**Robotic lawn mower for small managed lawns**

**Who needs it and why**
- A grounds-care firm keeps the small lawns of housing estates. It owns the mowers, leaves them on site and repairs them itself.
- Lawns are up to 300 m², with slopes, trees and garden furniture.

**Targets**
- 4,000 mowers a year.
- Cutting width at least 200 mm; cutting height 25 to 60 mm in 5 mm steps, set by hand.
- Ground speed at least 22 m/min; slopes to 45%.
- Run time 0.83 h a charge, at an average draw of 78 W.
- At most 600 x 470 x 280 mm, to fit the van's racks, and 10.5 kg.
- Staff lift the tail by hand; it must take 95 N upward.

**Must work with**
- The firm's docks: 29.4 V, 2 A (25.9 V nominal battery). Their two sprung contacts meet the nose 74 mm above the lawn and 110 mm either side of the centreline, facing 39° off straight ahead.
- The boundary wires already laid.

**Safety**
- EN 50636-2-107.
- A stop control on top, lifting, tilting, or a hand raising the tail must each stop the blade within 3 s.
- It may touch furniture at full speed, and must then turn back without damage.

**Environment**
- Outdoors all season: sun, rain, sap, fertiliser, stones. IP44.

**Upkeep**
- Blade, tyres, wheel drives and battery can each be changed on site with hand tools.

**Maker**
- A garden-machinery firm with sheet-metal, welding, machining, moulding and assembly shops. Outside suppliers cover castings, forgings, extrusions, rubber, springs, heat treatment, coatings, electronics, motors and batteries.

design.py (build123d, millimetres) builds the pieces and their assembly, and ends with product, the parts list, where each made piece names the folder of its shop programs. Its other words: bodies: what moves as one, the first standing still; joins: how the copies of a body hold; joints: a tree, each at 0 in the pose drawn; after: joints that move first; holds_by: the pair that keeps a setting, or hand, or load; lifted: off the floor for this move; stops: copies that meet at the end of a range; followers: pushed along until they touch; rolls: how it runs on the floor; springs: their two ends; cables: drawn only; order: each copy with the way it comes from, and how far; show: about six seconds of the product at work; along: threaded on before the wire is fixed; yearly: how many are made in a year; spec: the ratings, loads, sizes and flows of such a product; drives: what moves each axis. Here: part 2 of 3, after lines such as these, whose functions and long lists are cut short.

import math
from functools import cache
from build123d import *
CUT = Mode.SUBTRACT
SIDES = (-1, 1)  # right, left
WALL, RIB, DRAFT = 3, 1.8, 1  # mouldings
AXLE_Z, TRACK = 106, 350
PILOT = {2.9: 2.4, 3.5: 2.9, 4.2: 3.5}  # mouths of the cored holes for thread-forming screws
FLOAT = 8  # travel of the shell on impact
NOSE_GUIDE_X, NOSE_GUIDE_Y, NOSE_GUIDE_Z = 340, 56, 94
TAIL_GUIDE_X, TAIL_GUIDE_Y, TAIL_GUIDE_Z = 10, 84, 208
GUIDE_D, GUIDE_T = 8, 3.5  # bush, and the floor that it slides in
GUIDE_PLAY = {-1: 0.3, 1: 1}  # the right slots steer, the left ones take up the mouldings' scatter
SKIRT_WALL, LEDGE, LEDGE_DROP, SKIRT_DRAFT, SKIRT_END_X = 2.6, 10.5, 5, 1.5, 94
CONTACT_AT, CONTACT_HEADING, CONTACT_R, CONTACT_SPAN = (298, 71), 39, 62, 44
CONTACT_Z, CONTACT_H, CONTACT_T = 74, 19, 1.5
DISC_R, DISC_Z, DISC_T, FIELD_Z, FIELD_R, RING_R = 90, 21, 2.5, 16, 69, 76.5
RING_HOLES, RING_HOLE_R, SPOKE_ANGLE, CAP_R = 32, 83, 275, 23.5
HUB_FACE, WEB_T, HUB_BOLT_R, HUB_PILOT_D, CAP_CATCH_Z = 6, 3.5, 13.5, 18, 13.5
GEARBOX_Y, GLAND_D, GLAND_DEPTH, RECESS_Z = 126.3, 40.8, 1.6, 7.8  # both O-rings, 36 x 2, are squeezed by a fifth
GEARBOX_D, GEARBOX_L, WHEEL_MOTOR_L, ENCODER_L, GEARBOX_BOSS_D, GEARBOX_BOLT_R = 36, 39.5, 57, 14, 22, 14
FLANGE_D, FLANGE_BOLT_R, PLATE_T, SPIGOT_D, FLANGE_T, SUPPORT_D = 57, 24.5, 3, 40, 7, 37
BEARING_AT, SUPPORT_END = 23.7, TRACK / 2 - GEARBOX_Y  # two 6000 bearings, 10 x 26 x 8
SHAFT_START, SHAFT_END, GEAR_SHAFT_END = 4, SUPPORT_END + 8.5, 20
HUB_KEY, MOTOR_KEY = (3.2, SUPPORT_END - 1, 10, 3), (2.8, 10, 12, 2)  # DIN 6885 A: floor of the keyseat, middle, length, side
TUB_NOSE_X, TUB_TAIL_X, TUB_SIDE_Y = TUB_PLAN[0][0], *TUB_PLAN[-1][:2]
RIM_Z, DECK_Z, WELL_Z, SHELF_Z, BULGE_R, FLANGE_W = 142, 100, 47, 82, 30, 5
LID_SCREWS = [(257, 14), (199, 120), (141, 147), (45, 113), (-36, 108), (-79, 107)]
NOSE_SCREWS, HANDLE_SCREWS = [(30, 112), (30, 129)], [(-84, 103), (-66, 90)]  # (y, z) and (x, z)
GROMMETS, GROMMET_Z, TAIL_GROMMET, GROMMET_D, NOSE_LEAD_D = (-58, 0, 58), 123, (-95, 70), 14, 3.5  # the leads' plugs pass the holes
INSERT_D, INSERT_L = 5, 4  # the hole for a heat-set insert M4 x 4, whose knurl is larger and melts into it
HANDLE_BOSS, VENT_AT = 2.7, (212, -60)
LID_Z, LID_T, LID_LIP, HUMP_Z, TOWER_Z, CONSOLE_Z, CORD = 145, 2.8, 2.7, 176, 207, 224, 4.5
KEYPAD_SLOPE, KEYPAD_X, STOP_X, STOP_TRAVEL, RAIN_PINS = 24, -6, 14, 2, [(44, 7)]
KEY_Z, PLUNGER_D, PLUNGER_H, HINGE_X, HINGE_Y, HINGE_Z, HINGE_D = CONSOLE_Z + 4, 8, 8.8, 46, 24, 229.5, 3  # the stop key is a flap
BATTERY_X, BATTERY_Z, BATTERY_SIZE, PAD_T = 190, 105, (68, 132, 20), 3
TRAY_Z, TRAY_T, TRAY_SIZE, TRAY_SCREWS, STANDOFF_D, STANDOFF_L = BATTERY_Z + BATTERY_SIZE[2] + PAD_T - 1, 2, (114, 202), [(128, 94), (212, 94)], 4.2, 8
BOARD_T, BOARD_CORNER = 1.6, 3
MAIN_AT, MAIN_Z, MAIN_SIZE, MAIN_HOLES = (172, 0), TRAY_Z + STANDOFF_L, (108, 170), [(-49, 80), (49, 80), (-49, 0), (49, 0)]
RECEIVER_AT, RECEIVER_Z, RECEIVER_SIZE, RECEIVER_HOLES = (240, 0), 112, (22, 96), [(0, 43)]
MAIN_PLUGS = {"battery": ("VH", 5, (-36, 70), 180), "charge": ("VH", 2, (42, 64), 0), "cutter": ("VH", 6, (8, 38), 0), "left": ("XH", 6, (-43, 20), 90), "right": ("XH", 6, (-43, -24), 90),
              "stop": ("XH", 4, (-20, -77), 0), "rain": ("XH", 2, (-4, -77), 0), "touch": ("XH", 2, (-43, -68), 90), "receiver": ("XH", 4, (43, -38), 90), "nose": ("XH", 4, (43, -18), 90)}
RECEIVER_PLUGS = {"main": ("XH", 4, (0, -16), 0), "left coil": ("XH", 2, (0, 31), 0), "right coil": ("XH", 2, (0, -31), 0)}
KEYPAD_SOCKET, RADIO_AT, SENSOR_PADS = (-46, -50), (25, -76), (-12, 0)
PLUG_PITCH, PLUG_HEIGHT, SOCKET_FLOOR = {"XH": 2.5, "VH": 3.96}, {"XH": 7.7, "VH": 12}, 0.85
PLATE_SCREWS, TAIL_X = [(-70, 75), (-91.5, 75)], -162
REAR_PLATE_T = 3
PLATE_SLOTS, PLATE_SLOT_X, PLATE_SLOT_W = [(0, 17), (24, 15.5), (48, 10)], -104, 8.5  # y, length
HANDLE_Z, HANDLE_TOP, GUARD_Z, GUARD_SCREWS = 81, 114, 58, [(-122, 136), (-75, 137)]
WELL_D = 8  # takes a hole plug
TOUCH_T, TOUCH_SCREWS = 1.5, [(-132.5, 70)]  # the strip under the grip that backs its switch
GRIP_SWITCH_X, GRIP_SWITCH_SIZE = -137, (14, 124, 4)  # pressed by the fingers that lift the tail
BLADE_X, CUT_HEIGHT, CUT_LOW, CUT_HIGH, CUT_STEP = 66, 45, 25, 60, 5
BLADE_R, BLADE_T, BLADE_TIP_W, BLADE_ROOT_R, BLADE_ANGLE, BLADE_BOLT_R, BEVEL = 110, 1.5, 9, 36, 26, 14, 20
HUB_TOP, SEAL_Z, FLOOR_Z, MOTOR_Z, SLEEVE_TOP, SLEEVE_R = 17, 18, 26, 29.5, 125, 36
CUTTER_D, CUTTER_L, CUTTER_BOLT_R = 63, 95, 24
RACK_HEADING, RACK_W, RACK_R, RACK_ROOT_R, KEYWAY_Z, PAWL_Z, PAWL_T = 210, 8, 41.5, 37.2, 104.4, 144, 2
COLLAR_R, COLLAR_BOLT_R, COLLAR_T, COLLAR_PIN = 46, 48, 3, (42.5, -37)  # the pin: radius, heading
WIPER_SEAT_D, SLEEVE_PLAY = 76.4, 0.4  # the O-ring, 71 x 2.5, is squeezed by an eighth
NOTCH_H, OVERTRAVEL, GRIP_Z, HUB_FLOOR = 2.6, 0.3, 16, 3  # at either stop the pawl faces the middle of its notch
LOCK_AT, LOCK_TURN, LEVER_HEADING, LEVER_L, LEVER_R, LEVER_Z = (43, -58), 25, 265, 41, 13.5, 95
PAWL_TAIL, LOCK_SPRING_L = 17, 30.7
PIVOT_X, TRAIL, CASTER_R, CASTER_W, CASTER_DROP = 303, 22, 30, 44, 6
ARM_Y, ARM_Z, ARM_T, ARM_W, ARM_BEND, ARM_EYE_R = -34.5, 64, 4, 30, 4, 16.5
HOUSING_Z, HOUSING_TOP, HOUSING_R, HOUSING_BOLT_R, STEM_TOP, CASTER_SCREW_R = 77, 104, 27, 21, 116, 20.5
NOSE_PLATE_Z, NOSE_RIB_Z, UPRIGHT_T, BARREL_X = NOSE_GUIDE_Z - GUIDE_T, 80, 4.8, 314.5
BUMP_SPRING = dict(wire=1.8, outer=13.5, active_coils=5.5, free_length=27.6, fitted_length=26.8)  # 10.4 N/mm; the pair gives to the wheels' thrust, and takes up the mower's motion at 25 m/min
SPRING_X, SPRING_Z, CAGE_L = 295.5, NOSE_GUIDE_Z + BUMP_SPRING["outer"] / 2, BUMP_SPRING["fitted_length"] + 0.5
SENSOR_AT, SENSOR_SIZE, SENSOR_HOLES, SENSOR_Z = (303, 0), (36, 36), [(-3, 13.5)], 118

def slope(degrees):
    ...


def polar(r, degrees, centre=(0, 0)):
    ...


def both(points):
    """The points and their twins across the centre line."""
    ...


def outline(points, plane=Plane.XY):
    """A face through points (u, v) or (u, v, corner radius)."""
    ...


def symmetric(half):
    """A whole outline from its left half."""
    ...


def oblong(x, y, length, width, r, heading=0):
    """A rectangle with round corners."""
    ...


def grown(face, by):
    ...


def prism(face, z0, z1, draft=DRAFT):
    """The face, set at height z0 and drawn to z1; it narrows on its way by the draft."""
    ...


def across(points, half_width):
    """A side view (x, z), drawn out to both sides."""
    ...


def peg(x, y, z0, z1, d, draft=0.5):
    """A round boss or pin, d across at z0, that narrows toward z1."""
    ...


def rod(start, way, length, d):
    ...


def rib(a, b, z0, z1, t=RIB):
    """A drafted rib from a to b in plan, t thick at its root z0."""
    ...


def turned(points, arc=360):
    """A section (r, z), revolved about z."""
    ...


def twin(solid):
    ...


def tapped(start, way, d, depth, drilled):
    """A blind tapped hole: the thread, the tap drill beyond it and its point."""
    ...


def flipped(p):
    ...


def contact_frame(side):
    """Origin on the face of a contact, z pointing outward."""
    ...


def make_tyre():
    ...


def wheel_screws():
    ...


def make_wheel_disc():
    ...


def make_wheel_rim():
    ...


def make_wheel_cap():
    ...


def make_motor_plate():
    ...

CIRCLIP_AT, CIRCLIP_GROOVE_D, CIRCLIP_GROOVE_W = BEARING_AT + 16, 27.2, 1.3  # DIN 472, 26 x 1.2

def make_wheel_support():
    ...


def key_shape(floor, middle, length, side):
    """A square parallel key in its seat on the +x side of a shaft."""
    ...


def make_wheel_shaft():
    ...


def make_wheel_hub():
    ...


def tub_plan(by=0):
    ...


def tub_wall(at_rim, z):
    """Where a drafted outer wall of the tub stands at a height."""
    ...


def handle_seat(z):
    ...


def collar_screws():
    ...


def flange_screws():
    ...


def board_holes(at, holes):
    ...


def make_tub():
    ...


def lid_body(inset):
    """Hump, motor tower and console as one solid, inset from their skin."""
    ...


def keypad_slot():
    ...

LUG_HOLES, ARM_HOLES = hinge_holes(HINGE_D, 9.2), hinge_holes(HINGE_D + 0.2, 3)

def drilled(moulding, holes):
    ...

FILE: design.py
def lid_moulding():
    top = LID_Z + LID_T
    with BuildPart() as lid:
        add(prism(tub_plan(FLANGE_W + LID_LIP), RIM_Z - 5, top))
        add(prism(tub_plan(FLANGE_W + 0.3), RIM_Z, RIM_Z - 6, -DRAFT), mode=CUT)  # goes over the tub's flange
        add(prism(tub_plan(3.5), RIM_Z - 1, LID_Z), mode=CUT)
        add(prism(tub_plan(-1.6), LID_Z, RIM_Z) - prism(tub_plan(-3.4), LID_Z + 1, RIM_Z - 1, -DRAFT))  # inner wall of the seal's groove
        add(lid_body(0))
        add(lid_body(LID_T), mode=CUT)
        add([peg(x, y, LID_Z, RIM_Z, 8.4) for x, y in both(LID_SCREWS)])
        add([peg(x, y, RIM_Z, top, 4.5, 0) for x, y in both(LID_SCREWS)], mode=CUT)
        for x, y in both([(TAIL_GUIDE_X, TAIL_GUIDE_Y)]):
            add([peg(x, y, HUMP_Z - 1, TAIL_GUIDE_Z, 9.2), rib((x, y - 9), (x, y + 9), HUMP_Z - 1, TAIL_GUIDE_Z, 2.4), rib((x - 9, y), (x + 9, y), HUMP_Z - 1, TAIL_GUIDE_Z, 2.4)])
            add(peg(x, y, TAIL_GUIDE_Z, HUMP_Z, PILOT[4.2]), mode=CUT)
        add(twin(rib((BLADE_X, SLEEVE_R - 3.3), (BLADE_X, 45), TOWER_Z - 1, CUT_HIGH + OVERTRAVEL + SLEEVE_TOP, 2.4)))  # upper stops of the sleeve
        lug = across([(HINGE_X + s * x, z) for s in SIDES for x, z in [(6, CONSOLE_Z - 2), (5.5, HINGE_Z), (2.5, HINGE_Z + 4)][::-s]], 50)
        add([rib((HINGE_X - 8, y + k), (HINGE_X + 8, y + k), CONSOLE_Z - 1, HINGE_Z + 5, 2.8) & lug for y in (-HINGE_Y, HINGE_Y) for k in (-3.2, 3.2)])  # forks for the stop key
        add(peg(STOP_X, 0, CONSOLE_Z, CONSOLE_Z - 4, 16.2, 0), mode=CUT)
        add([peg(x, y, CONSOLE_Z, CONSOLE_Z - 4, 3.2, 0) for x, y in both(RAIN_PINS)], mode=CUT)
        add(prism(oblong(keypad_slot().X, 0, 3, 14, 1), CONSOLE_Z - 11, CONSOLE_Z, -0.5), mode=CUT)
        add(peg(*VENT_AT, HUMP_Z + 1, HUMP_Z - 4, 8, 0), mode=CUT)  # over the buzzer
    return lid.part


def make_lid():
    return drilled(lid_moulding(), LUG_HOLES)


def make_lid_seal():
    """EPDM sponge cord, joined to a ring and squeezed by a third."""
    path = Pos(0, 0, (RIM_Z + LID_Z) / 2) * tub_plan(0.95).outer_wire()
    return Solid.sweep(Plane(path.position_at(0), z_dir=path.tangent_at(0)) * Face(Wire.make_circle(CORD / 2)), path)


def stop_key_moulding():
    """A ribbed cap on two arms; its ceiling lies on the plunger, and the arms' heels on the console."""
    ceiling, front = CONSOLE_Z + PLUNGER_H, STOP_X + 14.5
    side = across([(front, KEY_Z), (HINGE_X - 6, KEY_Z), (HINGE_X - 2, HINGE_Z - 4), (HINGE_X + 2, HINGE_Z - 4), (HINGE_X + 4.5, CONSOLE_Z), (HINGE_X + 7, CONSOLE_Z), (HINGE_X + 7.2, KEY_Z),
                   (HINGE_X + 3, HINGE_Z + 4), (front, HINGE_Z + 4)], 50)
    with BuildPart() as key:
        add(prism(oblong(STOP_X, 0, 32, 70, 9), KEY_Z, ceiling + 2.2, 3))
        fillet(key.edges().group_by(Axis.Z)[-1], 2.5)
        add(prism(oblong(STOP_X, 0, 27.6, 65.6, 6.8), KEY_Z, ceiling, 3), mode=CUT)
        add([peg(STOP_X, 0, ceiling + 1, KEY_Z + 1, 13.6), *[rib((STOP_X - 12.5 * s, -31.5), (STOP_X + 12.5 * s, 31.5), ceiling + 1, KEY_Z + 1.2, 1.4) for s in SIDES]])
        add(peg(STOP_X, 0, KEY_Z, ceiling, PLUNGER_D + 2.6), mode=CUT)
        add([rib((front - 2, y), (HINGE_X + 9, y), KEY_Z, z, 3) & side for y in (-HINGE_Y, HINGE_Y) for z in (CONSOLE_Z - 1, HINGE_Z + 5)])
    return key.part


def make_stop_key():
    return drilled(stop_key_moulding(), ARM_HOLES)


def make_battery_tray():
    with BuildPart() as tray:
        with BuildSketch():
            with Locations(MAIN_AT):
                RectangleRounded(*TRAY_SIZE, 8)
            with Locations((MAIN_AT[0] + RADIO_AT[0], RADIO_AT[1] - 5)):
                RectangleRounded(18, 16, 3, mode=CUT)  # under the radio's aerial
            with Locations(*both(TRAY_SCREWS)):
                Circle(2, mode=CUT)
            with Locations(*board_holes(MAIN_AT, MAIN_HOLES)):
                Circle(STANDOFF_D / 2, mode=CUT)
        extrude(amount=TRAY_T)
    return tray.part


def board(size, holes):
    with BuildPart() as laminate:
        with BuildSketch():
            RectangleRounded(*size, BOARD_CORNER)
            with Locations(*both(holes)):
                Circle(1.6, mode=CUT)
        extrude(amount=BOARD_T)
    return laminate.part


def make_main_board():
    return board(MAIN_SIZE, MAIN_HOLES)


def make_receiver_board():
    return board(RECEIVER_SIZE, RECEIVER_HOLES)


def make_sensor_board():
    return board(SENSOR_SIZE, SENSOR_HOLES)


# ---------------------------------------------------------------- rear plate, handle and guards
def make_rear_plate():
    with BuildPart() as plate:
        with BuildSketch() as plan:
            with BuildLine():
                Polyline((-65, 40), (-65, 102), (-73, 140), (-117, 140))
                ThreePointArc((-117, 140), (TAIL_X, 0), (-117, -140))
                Polyline((-117, -140), (-73, -140), (-65, -102), (-65, -40))
                ThreePointArc((-65, -40), (-70.5, 0), (-65, 40))
            make_face()
            fillet([v for v in plan.vertices() if abs(v.Y) > 130], 4)
            for length, y in both([(length, y) for y, length in PLATE_SLOTS]):
                with Locations((PLATE_SLOT_X - length / 2, y)):
                    SlotOverall(length, PLATE_SLOT_W, mode=CUT)
            with Locations(*both(PLATE_SCREWS)):
                Circle(2.25, mode=CUT)
        extrude(amount=REAR_PLATE_T)
    return plate.part


def handle_body(inset):
    arm = handle_seat(HANDLE_Z)
    plan = outline(symmetric([(-147, 50, 200), (-136, 116, 60), (-136, 163, 22), (-108, 197, 4.5), (-110, 148, 3), (-57, 148, 9), (-57, arm, 4.5), (-107, arm, 3), (-112, 106, 14), (-127, 50, 150)]))
    with BuildPart() as body:
        add(prism(grown(plan, -inset), HANDLE_Z - (inset > 0) * 0.01, HANDLE_TOP - inset))
        split(bisect_by=Plane((-135, 0, 100), z_dir=(-0.55, 0, 1)).offset(-inset), keep=Keep.BOTTOM)
        for side in SIDES:
            split(bisect_by=Plane((-135, side * 158, 100), z_dir=(-0.45, side * 0.68, 1)).offset(-inset), keep=Keep.BOTTOM)
    return body.part


def handle_holes(side):
    """Screw holes in the arm's inner wall, and the driver's way through the outer one."""
    return [rod((x, side * 155, z), (0, -side, 0), length, d) for x, z in HANDLE_SCREWS for length, d in ((36, 4.4), (14, 9.6))]


def make_handle():
    with BuildPart() as handle:
        add(handle_body(0))
        add(handle_body(WALL), mode=CUT)
        ribs = [rib((-150, y), (-105, y), HANDLE_TOP, HANDLE_Z + 1, 2.2) for y in (-105, -70, -35, 0, 35, 70, 105)]
        ribs += [peg(x, y, HANDLE_TOP, HANDLE_Z, 7.6) for x, y in both(GUARD_SCREWS)] + [peg(x, y, HANDLE_TOP, HANDLE_Z, 6.8) for x, y in both(TOUCH_SCREWS)]
        add((handle_body(1) & Compound(ribs)).solids())
        add([peg(x, y, HANDLE_Z - 1, HANDLE_Z + (21 if x < -100 else 29), PILOT[3.5]) for x, y in both(GUARD_SCREWS)], mode=CUT)
        add([peg(x, y, HANDLE_Z - 1, HANDLE_Z + 16, PILOT[2.9]) for x, y in both(TOUCH_SCREWS)], mode=CUT)
        add([*handle_holes(1), *handle_holes(-1)], mode=CUT)
    return handle.part


def make_touch_strip():
    with BuildPart() as strip:
        with BuildSketch():
            add(outline(symmetric([(-146.5, 50, 200), (-141.5, 80, 3), (-120, 80, 3), (-127.5, 50, 150)])))
            with Locations(*both(TOUCH_SCREWS)):
                Circle(1.6, mode=CUT)
        extrude(amount=TOUCH_T)
    return strip.part


def make_left_guard():
    plan = outline([(-59, 126, 3), (-61, 149, 7), (-107, 149, 5), (-115, 158, 8), (-119, 180, 3.5), (-133, 162, 14), (-133, 118, 4), (-108, 118, 4), (-99, 126, 4)])
    web = GUARD_Z + 3.5
    with BuildPart() as guard:
        add([prism(plan, GUARD_Z, HANDLE_Z - 3), prism(plan, GUARD_Z, WELL_Z)])
        add([prism(grown(plan, -2.6), web, HANDLE_Z, -DRAFT), prism(grown(plan, -2.6), GUARD_Z, WELL_Z - 1, -DRAFT)], mode=CUT)
        add(across([(-140, 80), (-140, 76), (-132, 74), (-121, web + 1), (-113, 73), (-104, HANDLE_Z - 2), (-104, 80)], 200), mode=CUT)
        add(across([(-140, 40), (-140, 48), (-131, 49), (-122, GUARD_Z - 1), (-100, WELL_Z - 0.5), (-100, 40)], 200), mode=CUT)
        add([peg(x, y, web - 1, HANDLE_Z, 12.4) for x, y in GUARD_SCREWS])
        add([peg(x, y, GUARD_Z, HANDLE_Z - WALL, WELL_D) for x, y in GUARD_SCREWS], mode=CUT)
        add([peg(x, y, HANDLE_Z - 4, HANDLE_Z, 3.8, 0) for x, y in GUARD_SCREWS], mode=CUT)
    return guard.part


def make_right_guard():
    with BuildPart() as guard:
        add(make_left_guard())
        mirror(about=Plane.XZ, mode=Mode.REPLACE)
    return guard.part


# ---------------------------------------------------------------- cutter
BLADE_TIP = (math.sqrt(BLADE_R ** 2 - BLADE_TIP_W ** 2 / 4), BLADE_TIP_W / 2)
BLADE_EDGE_R = 52  # the edges are ground from here out


def blade_edges(short=0):
    """The eight cutting edges, each with the steel on its left; they end short of the bevel's inner end by so much."""
    root = Vector(*polar(BLADE_ROOT_R, 45))
    way = (root - Vector(*BLADE_TIP)).normalized()
    tip, inner = Vector(*BLADE_TIP) - way * 4, Vector(*BLADE_TIP) + way * (BLADE_R - BLADE_EDGE_R + 6 - short)
    return [[p.rotate(Axis.Z, 90 * k) for p in edge] for k in range(4) for edge in ((tip, inner), (flipped(inner), flipped(tip)))]


def blade_blank():
    corners = [(BLADE_TIP[0], -BLADE_TIP[1], 0), (*BLADE_TIP, 0), (*polar(BLADE_ROOT_R, 45), 20)]
    with BuildPart() as blank:
        extrude(outline([(*polar(math.hypot(x, y), math.degrees(math.atan2(y, x)) + 90 * k), r) for k in range(4) for x, y, r in corners]), amount=BLADE_T)
        with Locations((0, 0, BLADE_T)):
            Hole(5.1)
            with PolarLocations(BLADE_BOLT_R, 4, -45):
                Hole(2.2)
            with PolarLocations(9.5, 4):
                Hole(1.5)
            with PolarLocations(BLADE_R + 9, 4):
                Hole(10)  # hollow tips
    return blank.part


def make_blade():
    with BuildPart() as blade:
        add(blade_blank())
        for a, b in blade_edges():
            run = BLADE_T / slope(BEVEL)
            plane = Plane(a, x_dir=Vector(0, 0, 1).cross(b - a), z_dir=b - a)
            add(Solid.extrude(outline([(-run, -BLADE_T), (1.2 * run, 1.2 * BLADE_T), (-run, 1.2 * BLADE_T)], plane), b - a), mode=CUT)
    return blade.part


BLADE_HUB = [(4.7, 0), (5, 0.3), (5, BLADE_T), (19, BLADE_T), (19, 8), (10, 8), (10, HUB_TOP - 0.5), (9.5, HUB_TOP)]
HUB_BORE, HUB_SCREW_Z, END_HOLE_D = [(4.4, HUB_TOP), (4.01, HUB_TOP - 0.4), (4.01, HUB_FLOOR)], 12.5, 4.3


def make_blade_hub():
    """An end screw draws its floor against the shaft's end, and two set screws drive it."""
    with BuildPart() as hub:
        add(turned([(END_HOLE_D / 2, 0), *BLADE_HUB, *HUB_BORE, (END_HOLE_D / 2, HUB_FLOOR)]))
        with Locations((0, 0, 8)), PolarLocations(BLADE_BOLT_R, 4, -45):
            Hole(2, depth=8)
        add([rod((0, 0, HUB_SCREW_Z), way, 11, 5) for way in ((1, 0, 0), (0, 1, 0))], mode=CUT)
    return hub.part


def sleeve_inside():
    """The motor's room and seat, down to the seal's shoulder."""
    return [turned([(0, SLEEVE_TOP + 1), (SLEEVE_R - 2.7, SLEEVE_TOP + 1), (SLEEVE_R - 3.6, MOTOR_Z), (12.55, MOTOR_Z), (12.55, FLOOR_Z + 0.3), (9, FLOOR_Z + 0.3), (9, SEAL_Z + 7), (0, SEAL_Z + 7)]),
            *[peg(*polar(CUTTER_BOLT_R, 45 + 90 * k), MOTOR_Z + 1, FLOOR_Z, 5.4, 0) for k in range(4)]]


def make_sleeve():
    grip = [(SLEEVE_R - 3.6, FLOOR_Z - 1), (SLEEVE_R - 3.6, GRIP_Z + 3), (SLEEVE_R - 0.4, GRIP_Z + 2.5), (SLEEVE_R - 0.4, GRIP_Z + 0.6), (SLEEVE_R - 1, GRIP_Z), (SLEEVE_R - 6.2, GRIP_Z), (SLEEVE_R - 6.5, FLOOR_Z)]  # a waist and a bead for the fingers
    with BuildPart() as sleeve:
        add(turned([(0, SLEEVE_TOP), (SLEEVE_R, SLEEVE_TOP), (SLEEVE_R, FLOOR_Z + 1.5), *grip, (14.6, FLOOR_Z), (14.4, SEAL_Z), (11, SEAL_Z), (11, SEAL_Z + 7), (0, SEAL_Z + 7)]))
        rack = outline([(SLEEVE_R - 2, -RACK_W / 2), (RACK_R - 0.1, -RACK_W / 2), (RACK_R, 0), (RACK_R - 0.1, RACK_W / 2), (SLEEVE_R - 2, RACK_W / 2)])
        add(prism(rack, KEYWAY_Z - CUT_LOW, SLEEVE_TOP, 0))
        notch = across([(RACK_ROOT_R, 0), (RACK_ROOT_R, -NOTCH_H), (RACK_R - 1.3, -NOTCH_H), (RACK_R + 0.5, -NOTCH_H - 0.9), (RACK_R + 0.5, 0.9), (RACK_R - 1.3, 0)], RACK_W)  # its mouth leads the pawl in
        with Locations(*[(0, 0, PAWL_Z + PAWL_T - height + OVERTRAVEL * (height == CUT_LOW)) for height in range(CUT_LOW, CUT_HIGH + 1, CUT_STEP)]):
            add(notch, mode=CUT)
        add(sleeve_inside(), mode=CUT)
    return sleeve.part


def make_collar():
    bore, ears = SLEEVE_R + SLEEVE_PLAY / 2, [polar(COLLAR_BOLT_R, 45 + 90 * k) for k in range(4)]
    with BuildPart() as collar:
        add(turned([(bore, 0), (COLLAR_R, 0), (COLLAR_R - 0.1, -COLLAR_T), (bore + 3.6, -COLLAR_T), (bore + 3, -COLLAR_T - 3), (bore + 0.6, -COLLAR_T - 3), (bore, -COLLAR_T)]))
        add(turned([(bore + 4.2, -COLLAR_T - 0.1), (bore + 4.5, 0.7 - COLLAR_T), (COLLAR_R - 1.8, 0.7 - COLLAR_T), (COLLAR_R - 1.5, -COLLAR_T - 0.1)]), mode=CUT)  # leaves a rim
        add([peg(x, y, 0, -COLLAR_T, 10, DRAFT) for x, y in ears])
        add([*[peg(x, y, 0, -COLLAR_T, 3.8, 0) for x, y in ears], peg(*polar(*COLLAR_PIN), 0, -COLLAR_T, 2.8, 0)], mode=CUT)
    return collar.part


KEY_STUB_D, KEY_FLAT_R, KEY_STUB_Z, LOCK_RING_Z, LOCK_RING_D = 10, 3.2, 88, 104, 5.5
LOCK_SHAFT = [(3.6, PAWL_Z + PAWL_T - 0.1), (4, PAWL_Z + PAWL_T - 0.5), (4, 109), (4.35, 108), (4.35, DECK_Z - 0.1), (7, DECK_Z - 0.1), (7, LEVER_Z + 2), (KEY_STUB_D / 2, LEVER_Z + 2), (KEY_STUB_D / 2, KEY_STUB_Z)]


def key_stub(grow=0):
    """The three-cornered end that the height key fits."""
    with BuildSketch() as stub:
        RegularPolygon(KEY_FLAT_R + grow, 3, major_radius=False, rotation=180)
        Circle(KEY_STUB_D / 2 + grow, mode=Mode.INTERSECT)
    return stub.face()


def make_lock_shaft():
    with BuildPart() as shaft:
        add(turned([(0, LOCK_SHAFT[0][1]), *LOCK_SHAFT, (0, KEY_STUB_Z)]))
        add(turned([(LOCK_RING_D / 2, LOCK_RING_Z - 1.25), (5, LOCK_RING_Z - 1.25), (5, LOCK_RING_Z + 1.25), (LOCK_RING_D / 2, LOCK_RING_Z + 1.25)]), mode=CUT)
        with PolarLocations(KEY_FLAT_R, 3), Locations((0, 0, LEVER_Z + 2)):
            Box(3, 12, 10, align=(Align.MIN, Align.CENTER, Align.MAX), mode=CUT)
        with Locations((0, 3, PAWL_Z), (0, -6, PAWL_Z)):
            Box(10, 3, 3, align=(Align.CENTER, Align.MIN, Align.MIN), mode=CUT)
        add(tapped((0, 0, LOCK_SHAFT[0][1]), (0, 0, -1), 4, 8, 11), mode=CUT)
    return shaft.part


def make_lock_lever():
    with BuildPart() as lever:
        with BuildSketch():
            Circle(LEVER_R)
            add(outline([(4, LEVER_R - 0.7), (LEVER_L, 3, 1), (LEVER_L, -1, 1), (4, 2)]))
            add(key_stub(0.1).rotate(Axis.Z, RACK_HEADING - 90 - LEVER_HEADING), mode=CUT)
        extrude(amount=2)
    return lever.part


def make_pawl():
    reach = Vector(*LOCK_AT) - Vector(BLADE_X, 0)
    edge = RACK_ROOT_R - reach.dot(Vector(*polar(1, RACK_HEADING)))
    nose = -reach.dot(Vector(*polar(1, RACK_HEADING - 90)))
    with BuildPart() as pawl:
        with BuildSketch():
            add(outline([(-PAWL_TAIL - 6, -4, 3), (-8, -4, 2), (-4, -8, 4), (nose - 12, -8, 2), (nose - 6, edge, 1), (nose + 6, edge, 1), (nose + 6, -2, 3), (0, 9, 8), (-9, 4, 2), (-PAWL_TAIL - 6, 4, 3)]))
            with BuildSketch(mode=CUT):
                Circle(4.1)
                Rectangle(10, 6.15, mode=Mode.INTERSECT)
            with Locations((-PAWL_TAIL, 0)):
                Circle(1.25, mode=CUT)
        extrude(amount=PAWL_T)
    return pawl.part


# ---------------------------------------------------------------- nose bracket and caster
CAP_SIZE, CAP_TOP, NOTCH_W = (SENSOR_SIZE[0] + 7, SENSOR_SIZE[1] + 10), SENSOR_Z + 13, 6
CAP_BACK = SENSOR_AT[0] - CAP_SIZE[0] / 2


def housing_screws():
    return [polar(HOUSING_BOLT_R, 65 + 120 * k, (PIVOT_X, 0)) for k in range(3)]


def bracket_holes():
    return [rod((TUB_NOSE_X - 4, y, z), (1, 0, 0), 9, 4.4) for y, z in NOSE_SCREWS for y in (-y, y)]


def make_nose_bracket():
    back, under, top, y = tub_wall(TUB_NOSE_X, NOSE_PLATE_Z), NOSE_PLATE_Z, NOSE_GUIDE_Z, NOSE_GUIDE_Y
    with BuildPart() as arm:
        add(prism(outline([(back + 1, y - 9), (347, y - 9, 4), (347, y + 9, 4), (back + 1, y + 9)]), under, top))
        add(prism(oblong(BARREL_X, y, 18, 35, 1.5), under, top))
        add([rib((back + 2, y + k), (BARREL_X - 0.5, y + k), under, NOSE_RIB_Z + 1, 2) for k in (-7.5, 0, 7.5)])
        add([rib((x, y - 7.5), (x, y + 7.5), under, NOSE_RIB_Z + 1, 2) for x in (274, 287, 299)])
        barrel = rod((BARREL_X, y - 20, under - 1.5), (0, 1, 0), 40, 17.5)
        add([rib((BARREL_X - 9.5, y + k), (BARREL_X + 9.5, y + k), under, 78, 2.1) & barrel for k in (-15, -11.25, -7.5, -3.75, 0, 3.75, 7.5, 11.25, 15)])
        # a cage holds the spring bent until the shell's pusher, which passes between its posts, takes it over
        seat, posts, wall, high = SPRING_X - 1.3, SPRING_X + CAGE_L + 1.3, BUMP_SPRING["outer"] / 2 + 1.15, SPRING_Z + 7
        add([rib((seat, y - wall), (seat, y + wall), top, high, 2.6), *[rib((seat - 10, y + side * wall), (posts + 1, y + side * wall), top, high - 2, 1.9) for side in SIDES]])
        add([rib((posts, y + side * 3.9), (posts, y + side * wall), top, high - 1, 2.6) for side in SIDES])
    with BuildPart() as bracket:
        add(prism(outline(symmetric([(PIVOT_X + HOUSING_R + 1, 22, 20), (290, 32, 8), (284, y - 5), (back, y - 5)])), under, top))
        add(twin(arm.part))
        add(peg(PIVOT_X, 0, under, NOSE_RIB_Z, 2 * HOUSING_R - 1))
        add(peg(PIVOT_X, 0, under, NOSE_RIB_Z, 2 * HOUSING_R - 5.4, -0.5), mode=CUT)
        add([peg(x, y, under, NOSE_RIB_Z, 7.8) for x, y in housing_screws()])
        add([rib((back + 2.5, -y + 7), (back + 2.5, y - 7), under, NOSE_RIB_Z + 1, 2.2), *twin(rib((back + 3, 37), (PIVOT_X - 4, 25), under, NOSE_RIB_Z + 1, 2.2))])
        for side in SIDES:  # uprights and their gussets
            add(prism(oblong(back + UPRIGHT_T / 2, side * 29, UPRIGHT_T, 36, 0.9), under, 135))
            wedge = across([(back + 1, top - 1), (back + 1, 134), (back + 5, 134), (279, top + 6), (279, top - 1)], 60)
            add([rib((back + 2, side * k), (283, side * k), top - 1, 135, 2.6) & wedge for k in (21.5, 44)])
        add(prism(oblong(CAP_BACK + 1.3, 0, 2.8, NOTCH_W - 0.4, 0.6), top, GROMMET_Z - NOSE_LEAD_D / 2))  # shuts the cap's notch under the lead
        add([peg(SENSOR_AT[0] + x, y, top - 1, SENSOR_Z, 6.6) for x, y in both(SENSOR_HOLES)])
        add([peg(SENSOR_AT[0] + x, y, SENSOR_Z, top, PILOT[2.9]) for x, y in both(SENSOR_HOLES)], mode=CUT)
        add([peg(x, y, NOSE_RIB_Z, top - 2, PILOT[3.5]) for x, y in housing_screws()], mode=CUT)
        add(peg(PIVOT_X, 0, under, top, 18.2, -0.5), mode=CUT)
        add([prism(oblong(NOSE_GUIDE_X - FLOAT / 2, side * y, GUIDE_D + FLOAT + 0.1, GUIDE_D + GUIDE_PLAY[side], GUIDE_D / 2), under, top, -0.5) for side in SIDES], mode=CUT)
        add(bracket_holes(), mode=CUT)
    return bracket.part


def sensor_cap_body(inset):
    return prism(oblong(*SENSOR_AT, CAP_SIZE[0] - 2 * inset, CAP_SIZE[1] - 2 * inset, 5 - inset), NOSE_GUIDE_Z, CAP_TOP - inset)


def sensor_cap_notch():
    return prism(oblong(CAP_BACK + 1.3, 0, 8, NOTCH_W, 1), NOSE_GUIDE_Z, GROMMET_Z + NOSE_LEAD_D / 2)


def make_sensor_cap():
    holes, foot = [(SENSOR_AT[0] + x, y) for x, y in both(SENSOR_HOLES)], SENSOR_Z + BOARD_T
    with BuildPart() as cap:
        add(sensor_cap_body(0))
        add([sensor_cap_body(2), sensor_cap_notch()], mode=CUT)
        add([peg(x, y, CAP_TOP - 1, foot, 9.6) for x, y in holes])
        add([peg(x, y, CAP_TOP, foot + 2, 6.4) for x, y in holes], mode=CUT)
        add([peg(x, y, foot, foot + 3, 3.2, 0) for x, y in holes], mode=CUT)
    return cap.part


HOUSING = [(8.5, HOUSING_TOP), (9, HOUSING_TOP - 0.5), (9, NOSE_RIB_Z), (HOUSING_R, NOSE_RIB_Z), (HOUSING_R, HOUSING_Z)]


def make_caster_housing():
    with BuildPart() as housing:
        add(turned([(6, HOUSING_TOP), *HOUSING, (6, HOUSING_Z)]))
        with Locations((0, 0, NOSE_RIB_Z)), PolarLocations(HOUSING_BOLT_R, 3, 65):
            Hole(1.9)
    return housing.part


STEM_FOOT, STEM_CLIP_Z = ARM_Z + ARM_T, HOUSING_TOP + 1 + CASTER_DROP
STEM = [(4.5, STEM_TOP), (4.98, STEM_TOP - 0.5), (4.98, HOUSING_Z - 1), (9, HOUSING_Z - 1), (9, STEM_FOOT)]


def make_caster_stem():
    with BuildPart() as stem:
        add(turned([(0, STEM_TOP - 3), (3.05, STEM_TOP - 3), (3.05, STEM_TOP), *STEM, (0, STEM_FOOT)]))
        add(turned([(4, STEM_CLIP_Z), (6, STEM_CLIP_Z), (6, STEM_CLIP_Z + 1.05), (4, STEM_CLIP_Z + 1.05)]), mode=CUT)
        add(tapped((0, 0, STEM_FOOT), (0, 0, 1), 6, 11, 15), mode=CUT)
    return stem.part


ARM_END, ARM_KNEE_Z, STUB_D, STUB_FLATS = 11, 55, 12, 9  # the axle's stub sits in the arm on two flats


def caster_leg(knee):
    """The arm's leg in side view, from the height knee down round the axle."""
    with BuildSketch() as leg:
        with Locations((-TRAIL, CASTER_R)):
            Circle(ARM_EYE_R)
        Polygon((-ARM_W / 2, knee), (-ARM_W / 2, ARM_KNEE_Z), polar(ARM_EYE_R, 125, (-TRAIL, CASTER_R)), polar(ARM_EYE_R, -38, (-TRAIL, CASTER_R)), (ARM_W / 2, ARM_KNEE_Z - 6), (ARM_W / 2, knee), align=None)
        with BuildSketch(mode=CUT):
            with Locations((-TRAIL, CASTER_R)):
                Circle(STUB_D / 2 + 0.1)
                Rectangle(2 * STUB_D, STUB_FLATS + 0.2, mode=Mode.INTERSECT)
    return leg.face()


def make_caster_arm():
    knee, top = ARM_Z - ARM_BEND, ARM_Z + ARM_T
    with BuildPart() as arm:
        extrude(outline([(ARM_END, ARM_Z), (ARM_END, top), (ARM_Y - ARM_T, top, ARM_BEND + ARM_T), (ARM_Y - ARM_T, knee - 1), (ARM_Y, knee - 1), (ARM_Y, ARM_Z, ARM_BEND)], Plane.YZ), amount=ARM_W / 2, both=True)
        fillet(arm.edges().filter_by(Axis.Z).group_by(Axis.Y)[-1], 8)
        extrude(Plane.XZ.offset(-ARM_Y) * caster_leg(knee), amount=ARM_T, dir=(0, -1, 0))
        with Locations((0, 0, top)):
            Hole(3.2, depth=ARM_T)
    return arm.part


CASTER_SEAT = 8  # two 608 bearings, 8 x 22 x 7, one on each side of a shoulder
STUB_END = ARM_Y - ARM_T + 0.3
CASTER_AXLE = [(3.5, 11), (4, 10.5), (4, -CASTER_SEAT), (6, -CASTER_SEAT), (6, -10), (7.5, -11.5), (7.5, ARM_Y)]
AXLE_STUB = [(STUB_D / 2 - 0.4, STUB_END), (STUB_D / 2, STUB_END + 0.4), (STUB_D / 2, ARM_Y), (7.5, ARM_Y)]


def make_caster_axle():
    with BuildPart() as axle:
        add(turned([(0, CASTER_AXLE[0][1]), *CASTER_AXLE, *AXLE_STUB[-2::-1], (0, STUB_END)]))
        add(turned([(3, CASTER_SEAT), (5, CASTER_SEAT), (5, CASTER_SEAT + 0.75), (3, CASTER_SEAT + 0.75)]), mode=CUT)
        with Locations(*[(0, side * (STUB_FLATS / 2 + 2), ARM_Y) for side in SIDES]):
            Box(STUB_D, 4, ARM_T, align=(Align.CENTER, Align.CENTER, Align.MAX), mode=CUT)
        add(tapped((0, 0, STUB_END), (0, 0, 1), 6, 12, 16), mode=CUT)
    return axle.part


def caster_screws():
    return [polar(CASTER_SCREW_R, 120 * k) for k in range(3)]


def make_caster_wheel():
    half, edge, seat = CASTER_W / 2, CASTER_R - 1.3, 11.05  # the bearings are bonded in
    with BuildPart() as wheel:
        with BuildSketch(Plane.XZ):
            with BuildLine():
                ThreePointArc((edge, 1 - half), (CASTER_R, 0), (edge, half - 1))
                Polyline((edge, half - 1), (edge - 1, half), (26.3, half), (25.9, 3 - half), (14.9, 3 - half), (13.9, CASTER_SEAT), (11.4, CASTER_SEAT), (seat, CASTER_SEAT - 0.6), (seat, 1), (9.5, 1), (9.5, -1), (seat, -1), (seat, -CASTER_SEAT),
                         (11.6, -10), (12.4, ARM_Y + 1), (14.8, ARM_Y + 1), (15, -half), (edge - 1, -half), (edge, 1 - half))
            make_face()
        revolve(axis=Axis.Z)
        add([peg(x, y, 2 - half, -2, 7.8) for x, y in caster_screws()])
        add([peg(x, y, -half, 2.5 - half, 6) for x, y in caster_screws()], mode=CUT)
        add([peg(x, y, -half, -2, 3.5) for x, y in caster_screws()], mode=CUT)
    return wheel.part


def make_caster_cover():
    half = CASTER_W / 2
    with BuildPart() as cover:
        add(turned([(0, half - 0.6), (18.4, half - 0.6), (19, half), (26.1, half), (26, half - 2.8), (11, half - 2.8), (10.8, CASTER_SEAT), (8.9, CASTER_SEAT), (8.7, half - 2.8), (0, half - 2.8)]))
        add([peg(x, y, half - 2, -2, 6.4) for x, y in caster_screws()])
        add([peg(x, y, -2, half - 2.8, PILOT[2.9]) for x, y in caster_screws()], mode=CUT)
    return cover.part


GUIDE_NECK, GUIDE_BUSH_L, GUIDE_FLANGE_D = GUIDE_T + 0.3, GUIDE_T + 1.8, 12.4


def make_guide_bush():
    with BuildPart() as bush:
        add(turned([(2.2, 0), (GUIDE_D / 2, 0), (GUIDE_D / 2, GUIDE_NECK), (GUIDE_FLANGE_D / 2, GUIDE_NECK), (GUIDE_FLANGE_D / 2, GUIDE_BUSH_L), (2.2, GUIDE_BUSH_L)]))
    return bush.part


def make_contact():
    """Origin on the middle of its face, z outward, x up."""
    with BuildPart() as contact:
        with BuildSketch(Plane.YZ):
            with Locations((0, -CONTACT_R)):
                Circle(CONTACT_R)
                Circle(CONTACT_R - CONTACT_T, mode=CUT)
            Polygon((0, -CONTACT_R), *[polar(2 * CONTACT_R, 90 + k * CONTACT_SPAN / 2, (0, -CONTACT_R)) for k in SIDES], align=None, mode=Mode.INTERSECT)
        extrude(amount=CONTACT_H / 2, both=True)
    return contact.part


POST_L, POST_FLAT_Z = 13.5, -7.5
POST = [(1.2, -POST_L - 9), (2, -POST_L - 7.5), (2, -POST_L), (6, -POST_L), (6, 0)]


def make_contact_post():
    """Screws onto the contact's stud; its tail is a 4 mm bullet pin, so that the shell can be unplugged."""
    with BuildPart() as post:
        add(turned([(0, POST[0][1]), *POST, (0, 0)]))
        add(tapped((0, 0, 0), (0, 0, -1), 4, 8, 10), mode=CUT)
        with Locations((0, 6.5, POST_FLAT_Z - 3), (0, -6.5, POST_FLAT_Z - 3)):
            Box(14, 3, 6, mode=CUT)  # spanner flats
    return post.part


def ring(bore, outside, length):
    with BuildPart() as part:
        with BuildSketch():
            Circle(outside / 2)
            Circle(bore / 2, mode=CUT)
        extrude(amount=length)
    return part.part


LOCK_SPRING = dict(wire=0.8, outer=6.5, active_coils=17, free_length=23.5, fitted_length=28.7)


def coil(spring):
    return ring(spring["outer"] - 2 * spring["wire"], spring["outer"], spring["fitted_length"])


def make_bump_spring():
    return coil(BUMP_SPRING)


def make_lock_spring():
    return coil(LOCK_SPRING)


def make_battery_pad():
    with BuildPart() as pad:
        with BuildSketch():
            RectangleRounded(40, 120, 3)
        extrude(amount=PAD_T)
    return pad.part

# ---------------------------------------------------------------- bought parts, to their catalogue sizes
def tapping_screw(d, length):
    head, high = round(1.9 * d, 1) / 2, 0.83 * d
    with BuildPart() as screw:
        add(turned([(0, -length), (0.1 * d, -length), (d / 2, 0.8 * d - length), (d / 2, 0), (head, 0), (head, 0.55 * high), (0.66 * head, high), (0, high)]))
        with Locations((0, 0, high)), PolarLocations(0, 2, angular_range=180):
            Box(d, 0.22 * d, d, mode=CUT)
    return screw.part


def socket_screw(d, length, head, key):
    """head: the half section of the head; none on a set screw."""
    with BuildPart() as screw:
        add(turned([(0, -length), (0.39 * d, -length), (d / 2, 0.12 * d - length), (d / 2, 0), *head, (0, head[-1][1] if head else 0)]))
        with BuildSketch(Plane.XY.offset(head[-1][1] if head else 0)):
            RegularPolygon(key / 2, 6, major_radius=False)
        extrude(amount=-0.35 * d, mode=CUT)
    return screw.part


def cap_screw(d, length):
    r = {3: 2.75, 4: 3.5, 5: 4.25}[d]
    return socket_screw(d, length, [(r, 0), (r, 0.9 * d), (0.9 * r, d)], {3: 2.5, 4: 3, 5: 4}[d])


def button_screw(d, length):
    r = {4: 3.8, 5: 4.75, 6: 5.25}[d]
    return socket_screw(d, length, [(r, 0), (r, 0.08 * d), (0.85 * r, 0.28 * d), (0.5 * r, 0.55 * d)], {4: 2.5, 5: 3, 6: 4}[d])


def nut(d, flats, high):
    with BuildPart() as part:
        with BuildSketch():
            RegularPolygon(flats / 2, 6, major_radius=False)
            Circle(d / 2, mode=CUT)
        extrude(amount=high)
    return part.part


def revolved(points):
    with BuildPart() as part:
        add(turned(points))
    return part.part


def open_ring(bore, outside, thick, gap):
    with BuildPart() as clip:
        add(ring(bore, outside, thick))
        Box(outside, gap, 4 * thick, align=(Align.MIN, Align.CENTER, Align.CENTER), mode=CUT)
    return clip.part


def o_ring(bore, cord):
    with BuildPart() as part:
        Torus((bore + cord) / 2, cord / 2)
    return part.part


def shaft_seal(d, outside):
    r, big = d / 2, outside / 2
    return revolved([(big - 0.4, 0), (big, 0.7), (big, 7), (big - 1.4, 7), (big - 1.5, 2), (r + 2.1, 2), (r + 2.1, 6.6), (r + 1.6, 6.6), (r, 5), (r + 1.4, 2), (r + 1.5, 0)])


def motor_shaft(start, end):
    return turned([(0, start), (4, start), (4, end - 0.4), (3.6, end), (0, end)])


def make_gear_shaft():
    with BuildPart() as shaft:
        add(motor_shaft(-7, GEAR_SHAFT_END))
        add(key_shape(*MOTOR_KEY), mode=CUT)
    return shaft.part


CUTTER_SHAFT_L, END_THREAD_L = MOTOR_Z - HUB_FLOOR, 10.5


def make_cutter_shaft():
    """With a flat and a tapped end."""
    with BuildPart() as shaft:
        add(motor_shaft(-10, CUTTER_SHAFT_L))
        with Locations((3, 0, CUTTER_SHAFT_L)):
            Box(2, 8, 13, align=(Align.MIN, Align.CENTER, Align.MAX), mode=CUT)
        add(tapped((0, 0, CUTTER_SHAFT_L), (0, 0, -1), 4, END_THREAD_L, 13), mode=CUT)
    return shaft.part


WHEEL_PLUG_Z = -GEARBOX_L - WHEEL_MOTOR_L - ENCODER_L / 2


def make_gearmotor():
    """Planetary gearbox, brushed motor and encoder."""
    r, can, tail = GEARBOX_D / 2, -GEARBOX_L, -GEARBOX_L - WHEEL_MOTOR_L
    with BuildPart() as motor:
        add(turned([(4.1, -7), (4.1, 2.5), (GEARBOX_BOSS_D / 2, 2.5), (GEARBOX_BOSS_D / 2, 0), (r, 0), (r, -8), (r - 0.4, -8.3), (r, -8.6), (r, can + 0.5), (r - 0.6, can), (r - 0.1, can - 0.6),
                    (r - 0.1, tail, 1), (r - 2, tail), (r - 2, tail - ENCODER_L, 1), (0, tail - ENCODER_L), (0, -7)]))
        with PolarLocations(GEARBOX_BOLT_R, 4, 45):
            Hole(1.5, depth=7)
        with Locations((13, 0, WHEEL_PLUG_Z)):
            Box(6.6, 15, 5.5)  # six-way socket
    return motor.part


CUTTER_LEAD = (27, 0, -CUTTER_L - 6.5)


def make_cutter_motor():
    """Brushed motor with its encoder; the shaft points to +z."""
    r = CUTTER_D / 2
    with BuildPart() as motor:
        add(turned([(4.1, -10), (4.1, 3), (12.5, 3), (12.5, 0), (r, 0, 1), (r, -10), (r - 0.5, -10.5), (r, -11), (r, 19 - CUTTER_L), (r - 0.5, 18.5 - CUTTER_L), (r, 18 - CUTTER_L), (r, -CUTTER_L, 2),
                    (22, -CUTTER_L), (22, -CUTTER_L - 12, 2), (0, -CUTTER_L - 12), (0, -10)]))
        with PolarLocations(CUTTER_BOLT_R, 4, 45 - RACK_HEADING):
            Hole(2.5, depth=8)
        add(rod(CUTTER_LEAD, (-1, 0, 0), 7, 10))
    return motor.part


def make_battery():
    """Seven 18650 cells and their protection board in a sleeve."""
    high, long, thick = BATTERY_SIZE
    with BuildPart() as pack:
        with BuildSketch():
            with GridLocations(1, (long - thick) / 6, 1, 7):
                Circle(thick / 2)
            Rectangle(thick - 5, long - thick)
        extrude(amount=high - 3)
        with BuildSketch(Plane.XY.offset(high - 3)):
            SlotOverall(long, thick, rotation=90)
        extrude(amount=3)
    return pack.part


def make_keypad():
    """Membrane keypad; its origin lies on the console's slope."""
    with BuildPart() as keypad:
        with BuildSketch():
            with Locations((-27, 0)):
                RectangleRounded(46, 78, 8)
        extrude(amount=0.8)
        with BuildSketch(Plane.XY.offset(0.8)):
            with Locations((-33, 0)), GridLocations(1, 14.5, 1, 5):  # on, off, start, home, auto
                Circle(6)
            with Locations((-19, 0)), GridLocations(1, 18, 1, 3):
                Circle(1.8)
        extrude(amount=0.6)
    return keypad.part


SWITCH_GROOVE = 0.8


def make_stop_switch():
    """Its flange has a groove for an O-ring, 17 x 1."""
    with BuildPart() as switch:
        add(turned([(4.1, 2), (9.5, 2), (10.5, 1), (10.5, 0), (9.7, 0), (9.7, SWITCH_GROOVE), (8.4, SWITCH_GROOVE), (8.4, 0), (8, 0), (8, -11), (7, -11), (7, -21), (0, -21), (0, -5), (4.1, -5)]))
    return switch.part


def make_stop_plunger():
    return revolved([(0, -5 + STOP_TRAVEL), (PLUNGER_D / 2, -5 + STOP_TRAVEL), (PLUNGER_D / 2, PLUNGER_H - 0.4), (PLUNGER_D / 2 - 0.4, PLUNGER_H), (0, PLUNGER_H)])


def make_coil():
    return revolved([(0, 0), (7, 0), (7, 4), (6.3, 4), (6.3, 26), (7, 26), (7, 30), (0, 30)])


def make_grip_switch():
    """Ribbon switch, which closes wherever it is pressed."""
    width, length, thick = GRIP_SWITCH_SIZE
    with BuildPart() as ribbon:
        with BuildSketch():
            RectangleRounded(width, length, 1)
        extrude(amount=thick)
    return ribbon.part


def make_plug(series, ways):
    """Crimp housing; its origin lies between its pins, on the socket's floor."""
    pitch, high = PLUG_PITCH[series], PLUG_HEIGHT[series]
    length, thick, offset = {"XH": (ways * pitch + 0.7, 4.1, -0.5), "VH": (ways * pitch - 1.7, 5.1, -1.4)}[series]
    with BuildPart() as plug:
        with Locations((0, offset, 0)):
            Box(length, thick, high, align=(Align.CENTER, Align.CENTER, Align.MIN))
        with Locations((0, offset, high)):
            Box(length + 1.6, thick, 1, align=(Align.CENTER, Align.CENTER, Align.MAX))  # finger grip
        with GridLocations(pitch, 1, ways, 1):
            Box(0.9, 0.9, 2 * high - 4, mode=CUT)
    return plug.part


def make_grommet():
    r, bore = GROMMET_D / 2, NOSE_LEAD_D / 2
    return revolved([(bore, 1.8), (r + 1.5, 1.8), (r + 2, 0), (r, 0), (r, -WALL), (r + 0.9, -WALL), (r - 0.5, -WALL - 2.5), (bore, -WALL - 2.5)])


def make_hole_plug():
    r = WELL_D / 2
    with BuildPart() as plug:
        with BuildSketch(Plane.XZ):
            with BuildLine():
                ThreePointArc((0, 2), (3, 1.55), (5.5, 0.4))
                Polyline((5.5, 0.4), (5.5, 0), (r, 0), (r - 0.04, -4), (r - 0.5, -5), (r - 1.2, -5), (r - 1.2, 0), (0, 0), (0, 2))
            make_face()
        revolve(axis=Axis.Z)
    return plug.part


RECEPTACLE_L = 22


def make_receptacle():
    """A split spring sleeve, at its free size."""
    with BuildPart() as receptacle:
        add(turned([(2.3, 0), (3.25, 0), (3.25, -12), (2.6, -14), (2.6, -RECEPTACLE_L), (0, -RECEPTACLE_L), (0, -10), (1.95, -10), (1.95, -1)]))
        Box(0.6, 8, 20, mode=CUT)
    return receptacle.part


# ---------------------------------------------------------------- assembly
UP, DOWN, FORE, AFT = (0, 0, 1), (0, 0, -1), (1, 0, 0), (-1, 0, 0)


def at(x, y, z, way=UP):
    """A place whose z points along way."""
    return Plane((x, y, z), z_dir=way).location


def lean(x, y):
    """Square to a drafted outer wall of the tub that faces (x, y)."""
    return x, y, -slope(DRAFT)


DRIVES = [Plane((0, side * GEARBOX_Y, AXLE_Z), x_dir=UP, z_dir=(0, side, 0)).location for side in SIDES]
WHEELS = [Plane((0, side * TRACK / 2, AXLE_Z), x_dir=(polar(1, SPOKE_ANGLE)[0], 0, polar(1, SPOKE_ANGLE)[1]), z_dir=(0, side, 0)).location for side in SIDES]
SHAFTS = [wheel * Pos(0, 0, -SUPPORT_END) for wheel in WHEELS]
SLEEVE = Pos(BLADE_X, 0, CUT_HEIGHT) * Rot(0, 0, RACK_HEADING)
BLADE = Pos(BLADE_X, 0, CUT_HEIGHT) * Rot(0, 0, BLADE_ANGLE)
CUTTER = Pos(BLADE_X, 0, CUT_HEIGHT + MOTOR_Z) * Rot(180, 0, 0)
LOCK = Pos(*LOCK_AT) * Rot(0, 0, RACK_HEADING - 90)
PIVOT = Pos(PIVOT_X, 0)
CASTER = Plane((PIVOT_X - TRAIL, 0, CASTER_R), x_dir=(polar(1, -75)[0], 0, polar(1, -75)[1]), z_dir=(0, 1, 0)).location
AXLE = Plane((PIVOT_X - TRAIL, 0, CASTER_R), x_dir=FORE, z_dir=(0, 1, 0)).location
BATTERY = Plane((BATTERY_X + BATTERY_SIZE[0] / 2, 0, BATTERY_Z + BATTERY_SIZE[2] / 2), x_dir=UP, z_dir=AFT).location
CONTACTS = [contact_frame(side).location for side in SIDES]
HANDLE_SEATS = [at(x, side * (handle_seat(z) + WALL + 0.04), z, (0, side, 0)) for side in SIDES for x, z in HANDLE_SCREWS]
POST_Z = -CONTACT_T - SKIRT_WALL - 0.3
LOCK_SPRING_Z = PAWL_Z + PAWL_T + LOCK_SPRING["outer"] / 2
GEARBOX_BOLTS = [polar(GEARBOX_BOLT_R, 45 + 90 * k) for k in range(4)]
CUTTER_BOLTS = [polar(CUTTER_BOLT_R, 45 - RACK_HEADING + 90 * k) for k in range(4)]
PLUGS = {name: (series, ways, Pos(board[0] + x, board[1] + y, z + BOARD_T + SOCKET_FLOOR) * Rot(0, 0, turn))
         for board, z, sockets in ((MAIN_AT, MAIN_Z, MAIN_PLUGS), (RECEIVER_AT, RECEIVER_Z, RECEIVER_PLUGS)) for name, (series, ways, (x, y), turn) in sockets.items()}
TAIL_GROMMET_AT = (-tub_wall(-TUB_TAIL_X, TAIL_GROMMET[1]), *TAIL_GROMMET)
TOUCH_Z, TAG_T = HANDLE_Z - TOUCH_T, 0.5


def plugs(*kind):
    plug = make_plug(*kind)
    return [place * plug for *its_kind, place in PLUGS.values() if tuple(its_kind) == kind]


if __name__ == "__main__":
    tyre, disc, rim, cap = make_tyre(), make_wheel_disc(), make_wheel_rim(), make_wheel_cap()
    gearmotor, gear_shaft, motor_plate, support, wheel_shaft, hub = make_gearmotor(), make_gear_shaft(), make_motor_plate(), make_wheel_support(), make_wheel_shaft(), make_wheel_hub()
    drive_ring, key, contact, post, bush, rain_pin, pickup, grommet, bump_spring = o_ring(GEARBOX_D, 2), key_shape(*HUB_KEY), make_contact(), make_contact_post(), make_guide_bush(), cap_screw(3, 8), make_coil(), make_grommet(), make_bump_spring()
    small, medium, long, large = tapping_screw(2.9, 9.5), tapping_screw(3.5, 13), tapping_screw(3.5, 16), tapping_screw(4.2, 16)
    m4x8, m4x10, m6x12, washer, magnet = button_screw(4, 8), button_screw(4, 10), button_screw(6, 12), ring(4.3, 12, 1), revolved([(0, 0), (3, 0), (3, 3), (0, 3)])
    insert, set_screw = revolved([(2, 0), (INSERT_D / 2, 0), (INSERT_D / 2, -INSERT_L), (2, -INSERT_L)]), socket_screw(5, 6, [], 2.5)
    stem_bush = revolved([(5.03, -1), (9, -1), (9, 0), (6, 0), (6, 6), (5.03, 6)])
    pan_screw = revolved([(0, -6), (1.15, -6), (1.5, -5.6), (1.5, 0), (2.8, 0), (2.8, 1.1), (1.6, 2.4), (0, 2.4)])
    tag, hinge_pin = ring(3.2, 6.5, TAG_T), Pos(0, 0, -5) * ring(2.2, HINGE_D, 10)
    stud = revolved([(0, 0), (2.75, 0), (2.75, -0.8), (2, -0.8), (2, -10), (0, -10)])
    assembly = Compound(children=[
        make_tub(),  # Tub-1
        make_lid(),  # Lid-1
        make_lid_seal(),  # Lid seal-1
        *[at(x, y, LID_Z + LID_T) * ring(4.9, 8.6, 1) for x, y in both(LID_SCREWS)],  # Lid washer
        *[at(x, y, LID_Z + LID_T + 1) * large for x, y in both(LID_SCREWS)],  # Lid screw
        Pos(*VENT_AT, HUMP_Z) * revolved([(0, 0), (8, 0), (8, 0.3), (0, 0.3)]),  # Vent-1
        *[at(x, side * GEARBOX_Y, z, (0, side, 0)) * insert for side in SIDES for x, z in flange_screws()],  # Drive insert
        *[at(x, side * (handle_seat(z) - 0.05), z, (0, side, 0)) * insert for side in SIDES for x, z in HANDLE_SCREWS],  # Handle insert
        *[at(tub_wall(TUB_NOSE_X, z) - 0.05, side * y, z, FORE) * insert for side in SIDES for y, z in NOSE_SCREWS],  # Nose insert
        *[at(tub_wall(TUB_NOSE_X, GROMMET_Z), y, GROMMET_Z, lean(1, 0)) * grommet for y in GROMMETS],  # Grommet
        at(*TAIL_GROMMET_AT, lean(-1, 0)) * grommet,  # Grommet-4
        # wheel drives, right then left
        *[place * gearmotor for place in DRIVES],  # Gearmotor
        *[place * gear_shaft for place in SHAFTS],  # Gearmotor shaft
        *[place * motor_plate for place in DRIVES],  # Motor plate
        *[place * Pos(x, y, PLATE_T) * cap_screw(3, 8) for place in DRIVES for x, y in GEARBOX_BOLTS],  # Gearbox screw
        *[place * Pos(0, 0, z - GLAND_DEPTH / 2) * drive_ring for place in DRIVES for z in (0, RECESS_Z)],  # Drive ring
        *[place * support for place in DRIVES],  # Wheel support
        *[at(x, side * (GEARBOX_Y + PLATE_T + FLANGE_T), z, (0, side, 0)) * cap_screw(4, 14) for side in SIDES for x, z in flange_screws()],  # Support screw
        *[place * Pos(0, 0, BEARING_AT + k) * ring(15.7, 26, 8) for place in DRIVES for k in (0, 8)],  # Wheel bearing outer
        *[place * Pos(0, 0, BEARING_AT + k) * ring(10, 15.1, 8) for place in SHAFTS for k in (0, 8)],  # Wheel bearing inner
        *[place * Pos(0, 0, CIRCLIP_AT) * open_ring(22, CIRCLIP_GROOVE_D, 1.2, 5) for place in DRIVES],  # Bearing circlip
        *[place * at(0, 0, SUPPORT_END, DOWN) * shaft_seal(15, 26) for place in DRIVES],  # Wheel seal
        *[place * wheel_shaft for place in SHAFTS],  # Wheel shaft
        *[place * key_shape(*MOTOR_KEY) for place in SHAFTS],  # Motor key
        *[place * key for place in SHAFTS],  # Key
        *[place * hub for place in WHEELS],  # Wheel hub
        *[place * Pos(0, 0, 9) * washer for place in WHEELS],  # Hub washer
        *[place * Pos(0, 0, 10) * m4x10 for place in WHEELS],  # Hub screw
        *[place * rim for place in WHEELS],  # Wheel rim
        *[place * tyre for place in WHEELS],  # Tyre
        *[place * disc for place in WHEELS],  # Wheel disc
        *[place * at(x, y, -DISC_Z, DOWN) * medium for place in WHEELS for x, y in wheel_screws()],  # Disc screw
        *[place * Pos(*polar(HUB_BOLT_R, 120 * k), HUB_FACE + WEB_T) * m4x8 for place in WHEELS for k in range(3)],  # Wheel screw
        *[place * cap for place in WHEELS],  # Wheel cap
        # cutter
        SLEEVE * make_sleeve(),  # Sleeve-1
        CUTTER * make_cutter_motor(),  # Cutter motor-1
        BLADE * Pos(0, 0, MOTOR_Z) * Rot(180, 0, 0) * make_cutter_shaft(),  # Cutter shaft-1
        *[CUTTER * Pos(x, y, MOTOR_Z - FLOOR_Z) * ring(5.7, 9, 1) for x, y in CUTTER_BOLTS],  # Cutter washer
        *[CUTTER * Pos(x, y, MOTOR_Z - FLOOR_Z + 1) * cap_screw(5, 10) for x, y in CUTTER_BOLTS],  # Cutter screw
        SLEEVE * Pos(0, 0, SEAL_Z) * shaft_seal(8, 22),  # Cutter seal-1
        Pos(BLADE_X, 0, DECK_Z + WALL / 2) * o_ring(71, 2.5),  # Wiper ring-1
        Pos(BLADE_X, 0, DECK_Z) * make_collar(),  # Collar-1
        *[at(x, y, DECK_Z - COLLAR_T, DOWN) * medium for x, y in collar_screws()],  # Collar screw
        BLADE * make_blade_hub(),  # Blade hub-1
        *[BLADE * at(*spot, HUB_SCREW_Z, way) * set_screw for spot, way in (((9, 0), FORE), ((0, 10), (0, 1, 0)))],  # Hub set screw
        BLADE * at(0, 0, 0, DOWN) * button_screw(4, 12),  # End screw-1
        BLADE * make_blade(),  # Blade-1
        *[BLADE * at(*polar(BLADE_BOLT_R, 45 + 90 * k), 0, DOWN) * m4x8 for k in range(4)],  # Blade screw
        LOCK * make_lock_shaft(),  # Lock shaft-1
        Pos(*LOCK_AT, LOCK_RING_Z) * o_ring(LOCK_RING_D, 2),  # Lock ring-1
        Pos(*LOCK_AT, LEVER_Z) * Rot(0, 0, LEVER_HEADING) * make_lock_lever(),  # Lock lever-1
        LOCK * Pos(0, 0, PAWL_Z) * make_pawl(),  # Pawl-1
        LOCK * Pos(0, 0, PAWL_Z + PAWL_T) * washer,  # Pawl washer-1
        LOCK * Pos(0, 0, PAWL_Z + PAWL_T + 1) * m4x8,  # Pawl screw-1
        LOCK * at(-PAWL_TAIL, 0, LOCK_SPRING_Z, (0, 1, 0)) * make_lock_spring(),  # Lock spring-1
        # nose and caster
        make_nose_bracket(),  # Nose bracket-1
        *[at(tub_wall(TUB_NOSE_X, NOSE_PLATE_Z) + UPRIGHT_T + 0.03 - (z - NOSE_PLATE_Z) * slope(DRAFT), side * y, z, FORE) * m4x8 for side in SIDES for y, z in NOSE_SCREWS],  # Nose screw
        PIVOT * make_caster_housing(),  # Caster housing-1
        *[at(x, y, HOUSING_Z, DOWN) * medium for x, y in housing_screws()],  # Housing screw
        *[at(PIVOT_X, 0, z, way) * stem_bush for z, way in ((HOUSING_Z, UP), (HOUSING_TOP, DOWN))],  # Stem bush
        PIVOT * make_caster_stem(),  # Caster stem-1
        PIVOT * Pos(0, 0, STEM_CLIP_Z) * open_ring(8, 16, 1, 6.5),  # Stem clip-1
        PIVOT * Pos(0, 0, STEM_TOP - 3) * magnet,  # Magnet-1
        PIVOT * make_caster_arm(),  # Caster arm-1
        at(PIVOT_X, 0, ARM_Z, DOWN) * m6x12,  # Caster screw-1
        AXLE * at(0, 0, ARM_Y - ARM_T, DOWN) * ring(6.4, 18, 1.6),  # Axle washer-1
        AXLE * at(0, 0, ARM_Y - ARM_T - 1.6, DOWN) * m6x12,  # Caster screw-2
        AXLE * make_caster_axle(),  # Caster axle-1
        *[CASTER * Pos(0, 0, k) * ring(8, 12.5, 7) for k in (-CASTER_SEAT, 1)],  # Caster bearing inner
        *[CASTER * Pos(0, 0, k) * ring(13.1, 22, 7) for k in (-CASTER_SEAT, 1)],  # Caster bearing outer
        CASTER * Pos(0, 0, CASTER_SEAT) * open_ring(6, 12, 0.7, 5),  # Axle clip-1
        CASTER * make_caster_wheel(),  # Caster wheel-1
        CASTER * make_caster_cover(),  # Caster cover-1
        *[CASTER * at(x, y, 2.5 - CASTER_W / 2, DOWN) * tapping_screw(2.9, 25) for x, y in caster_screws()],  # Cover screw
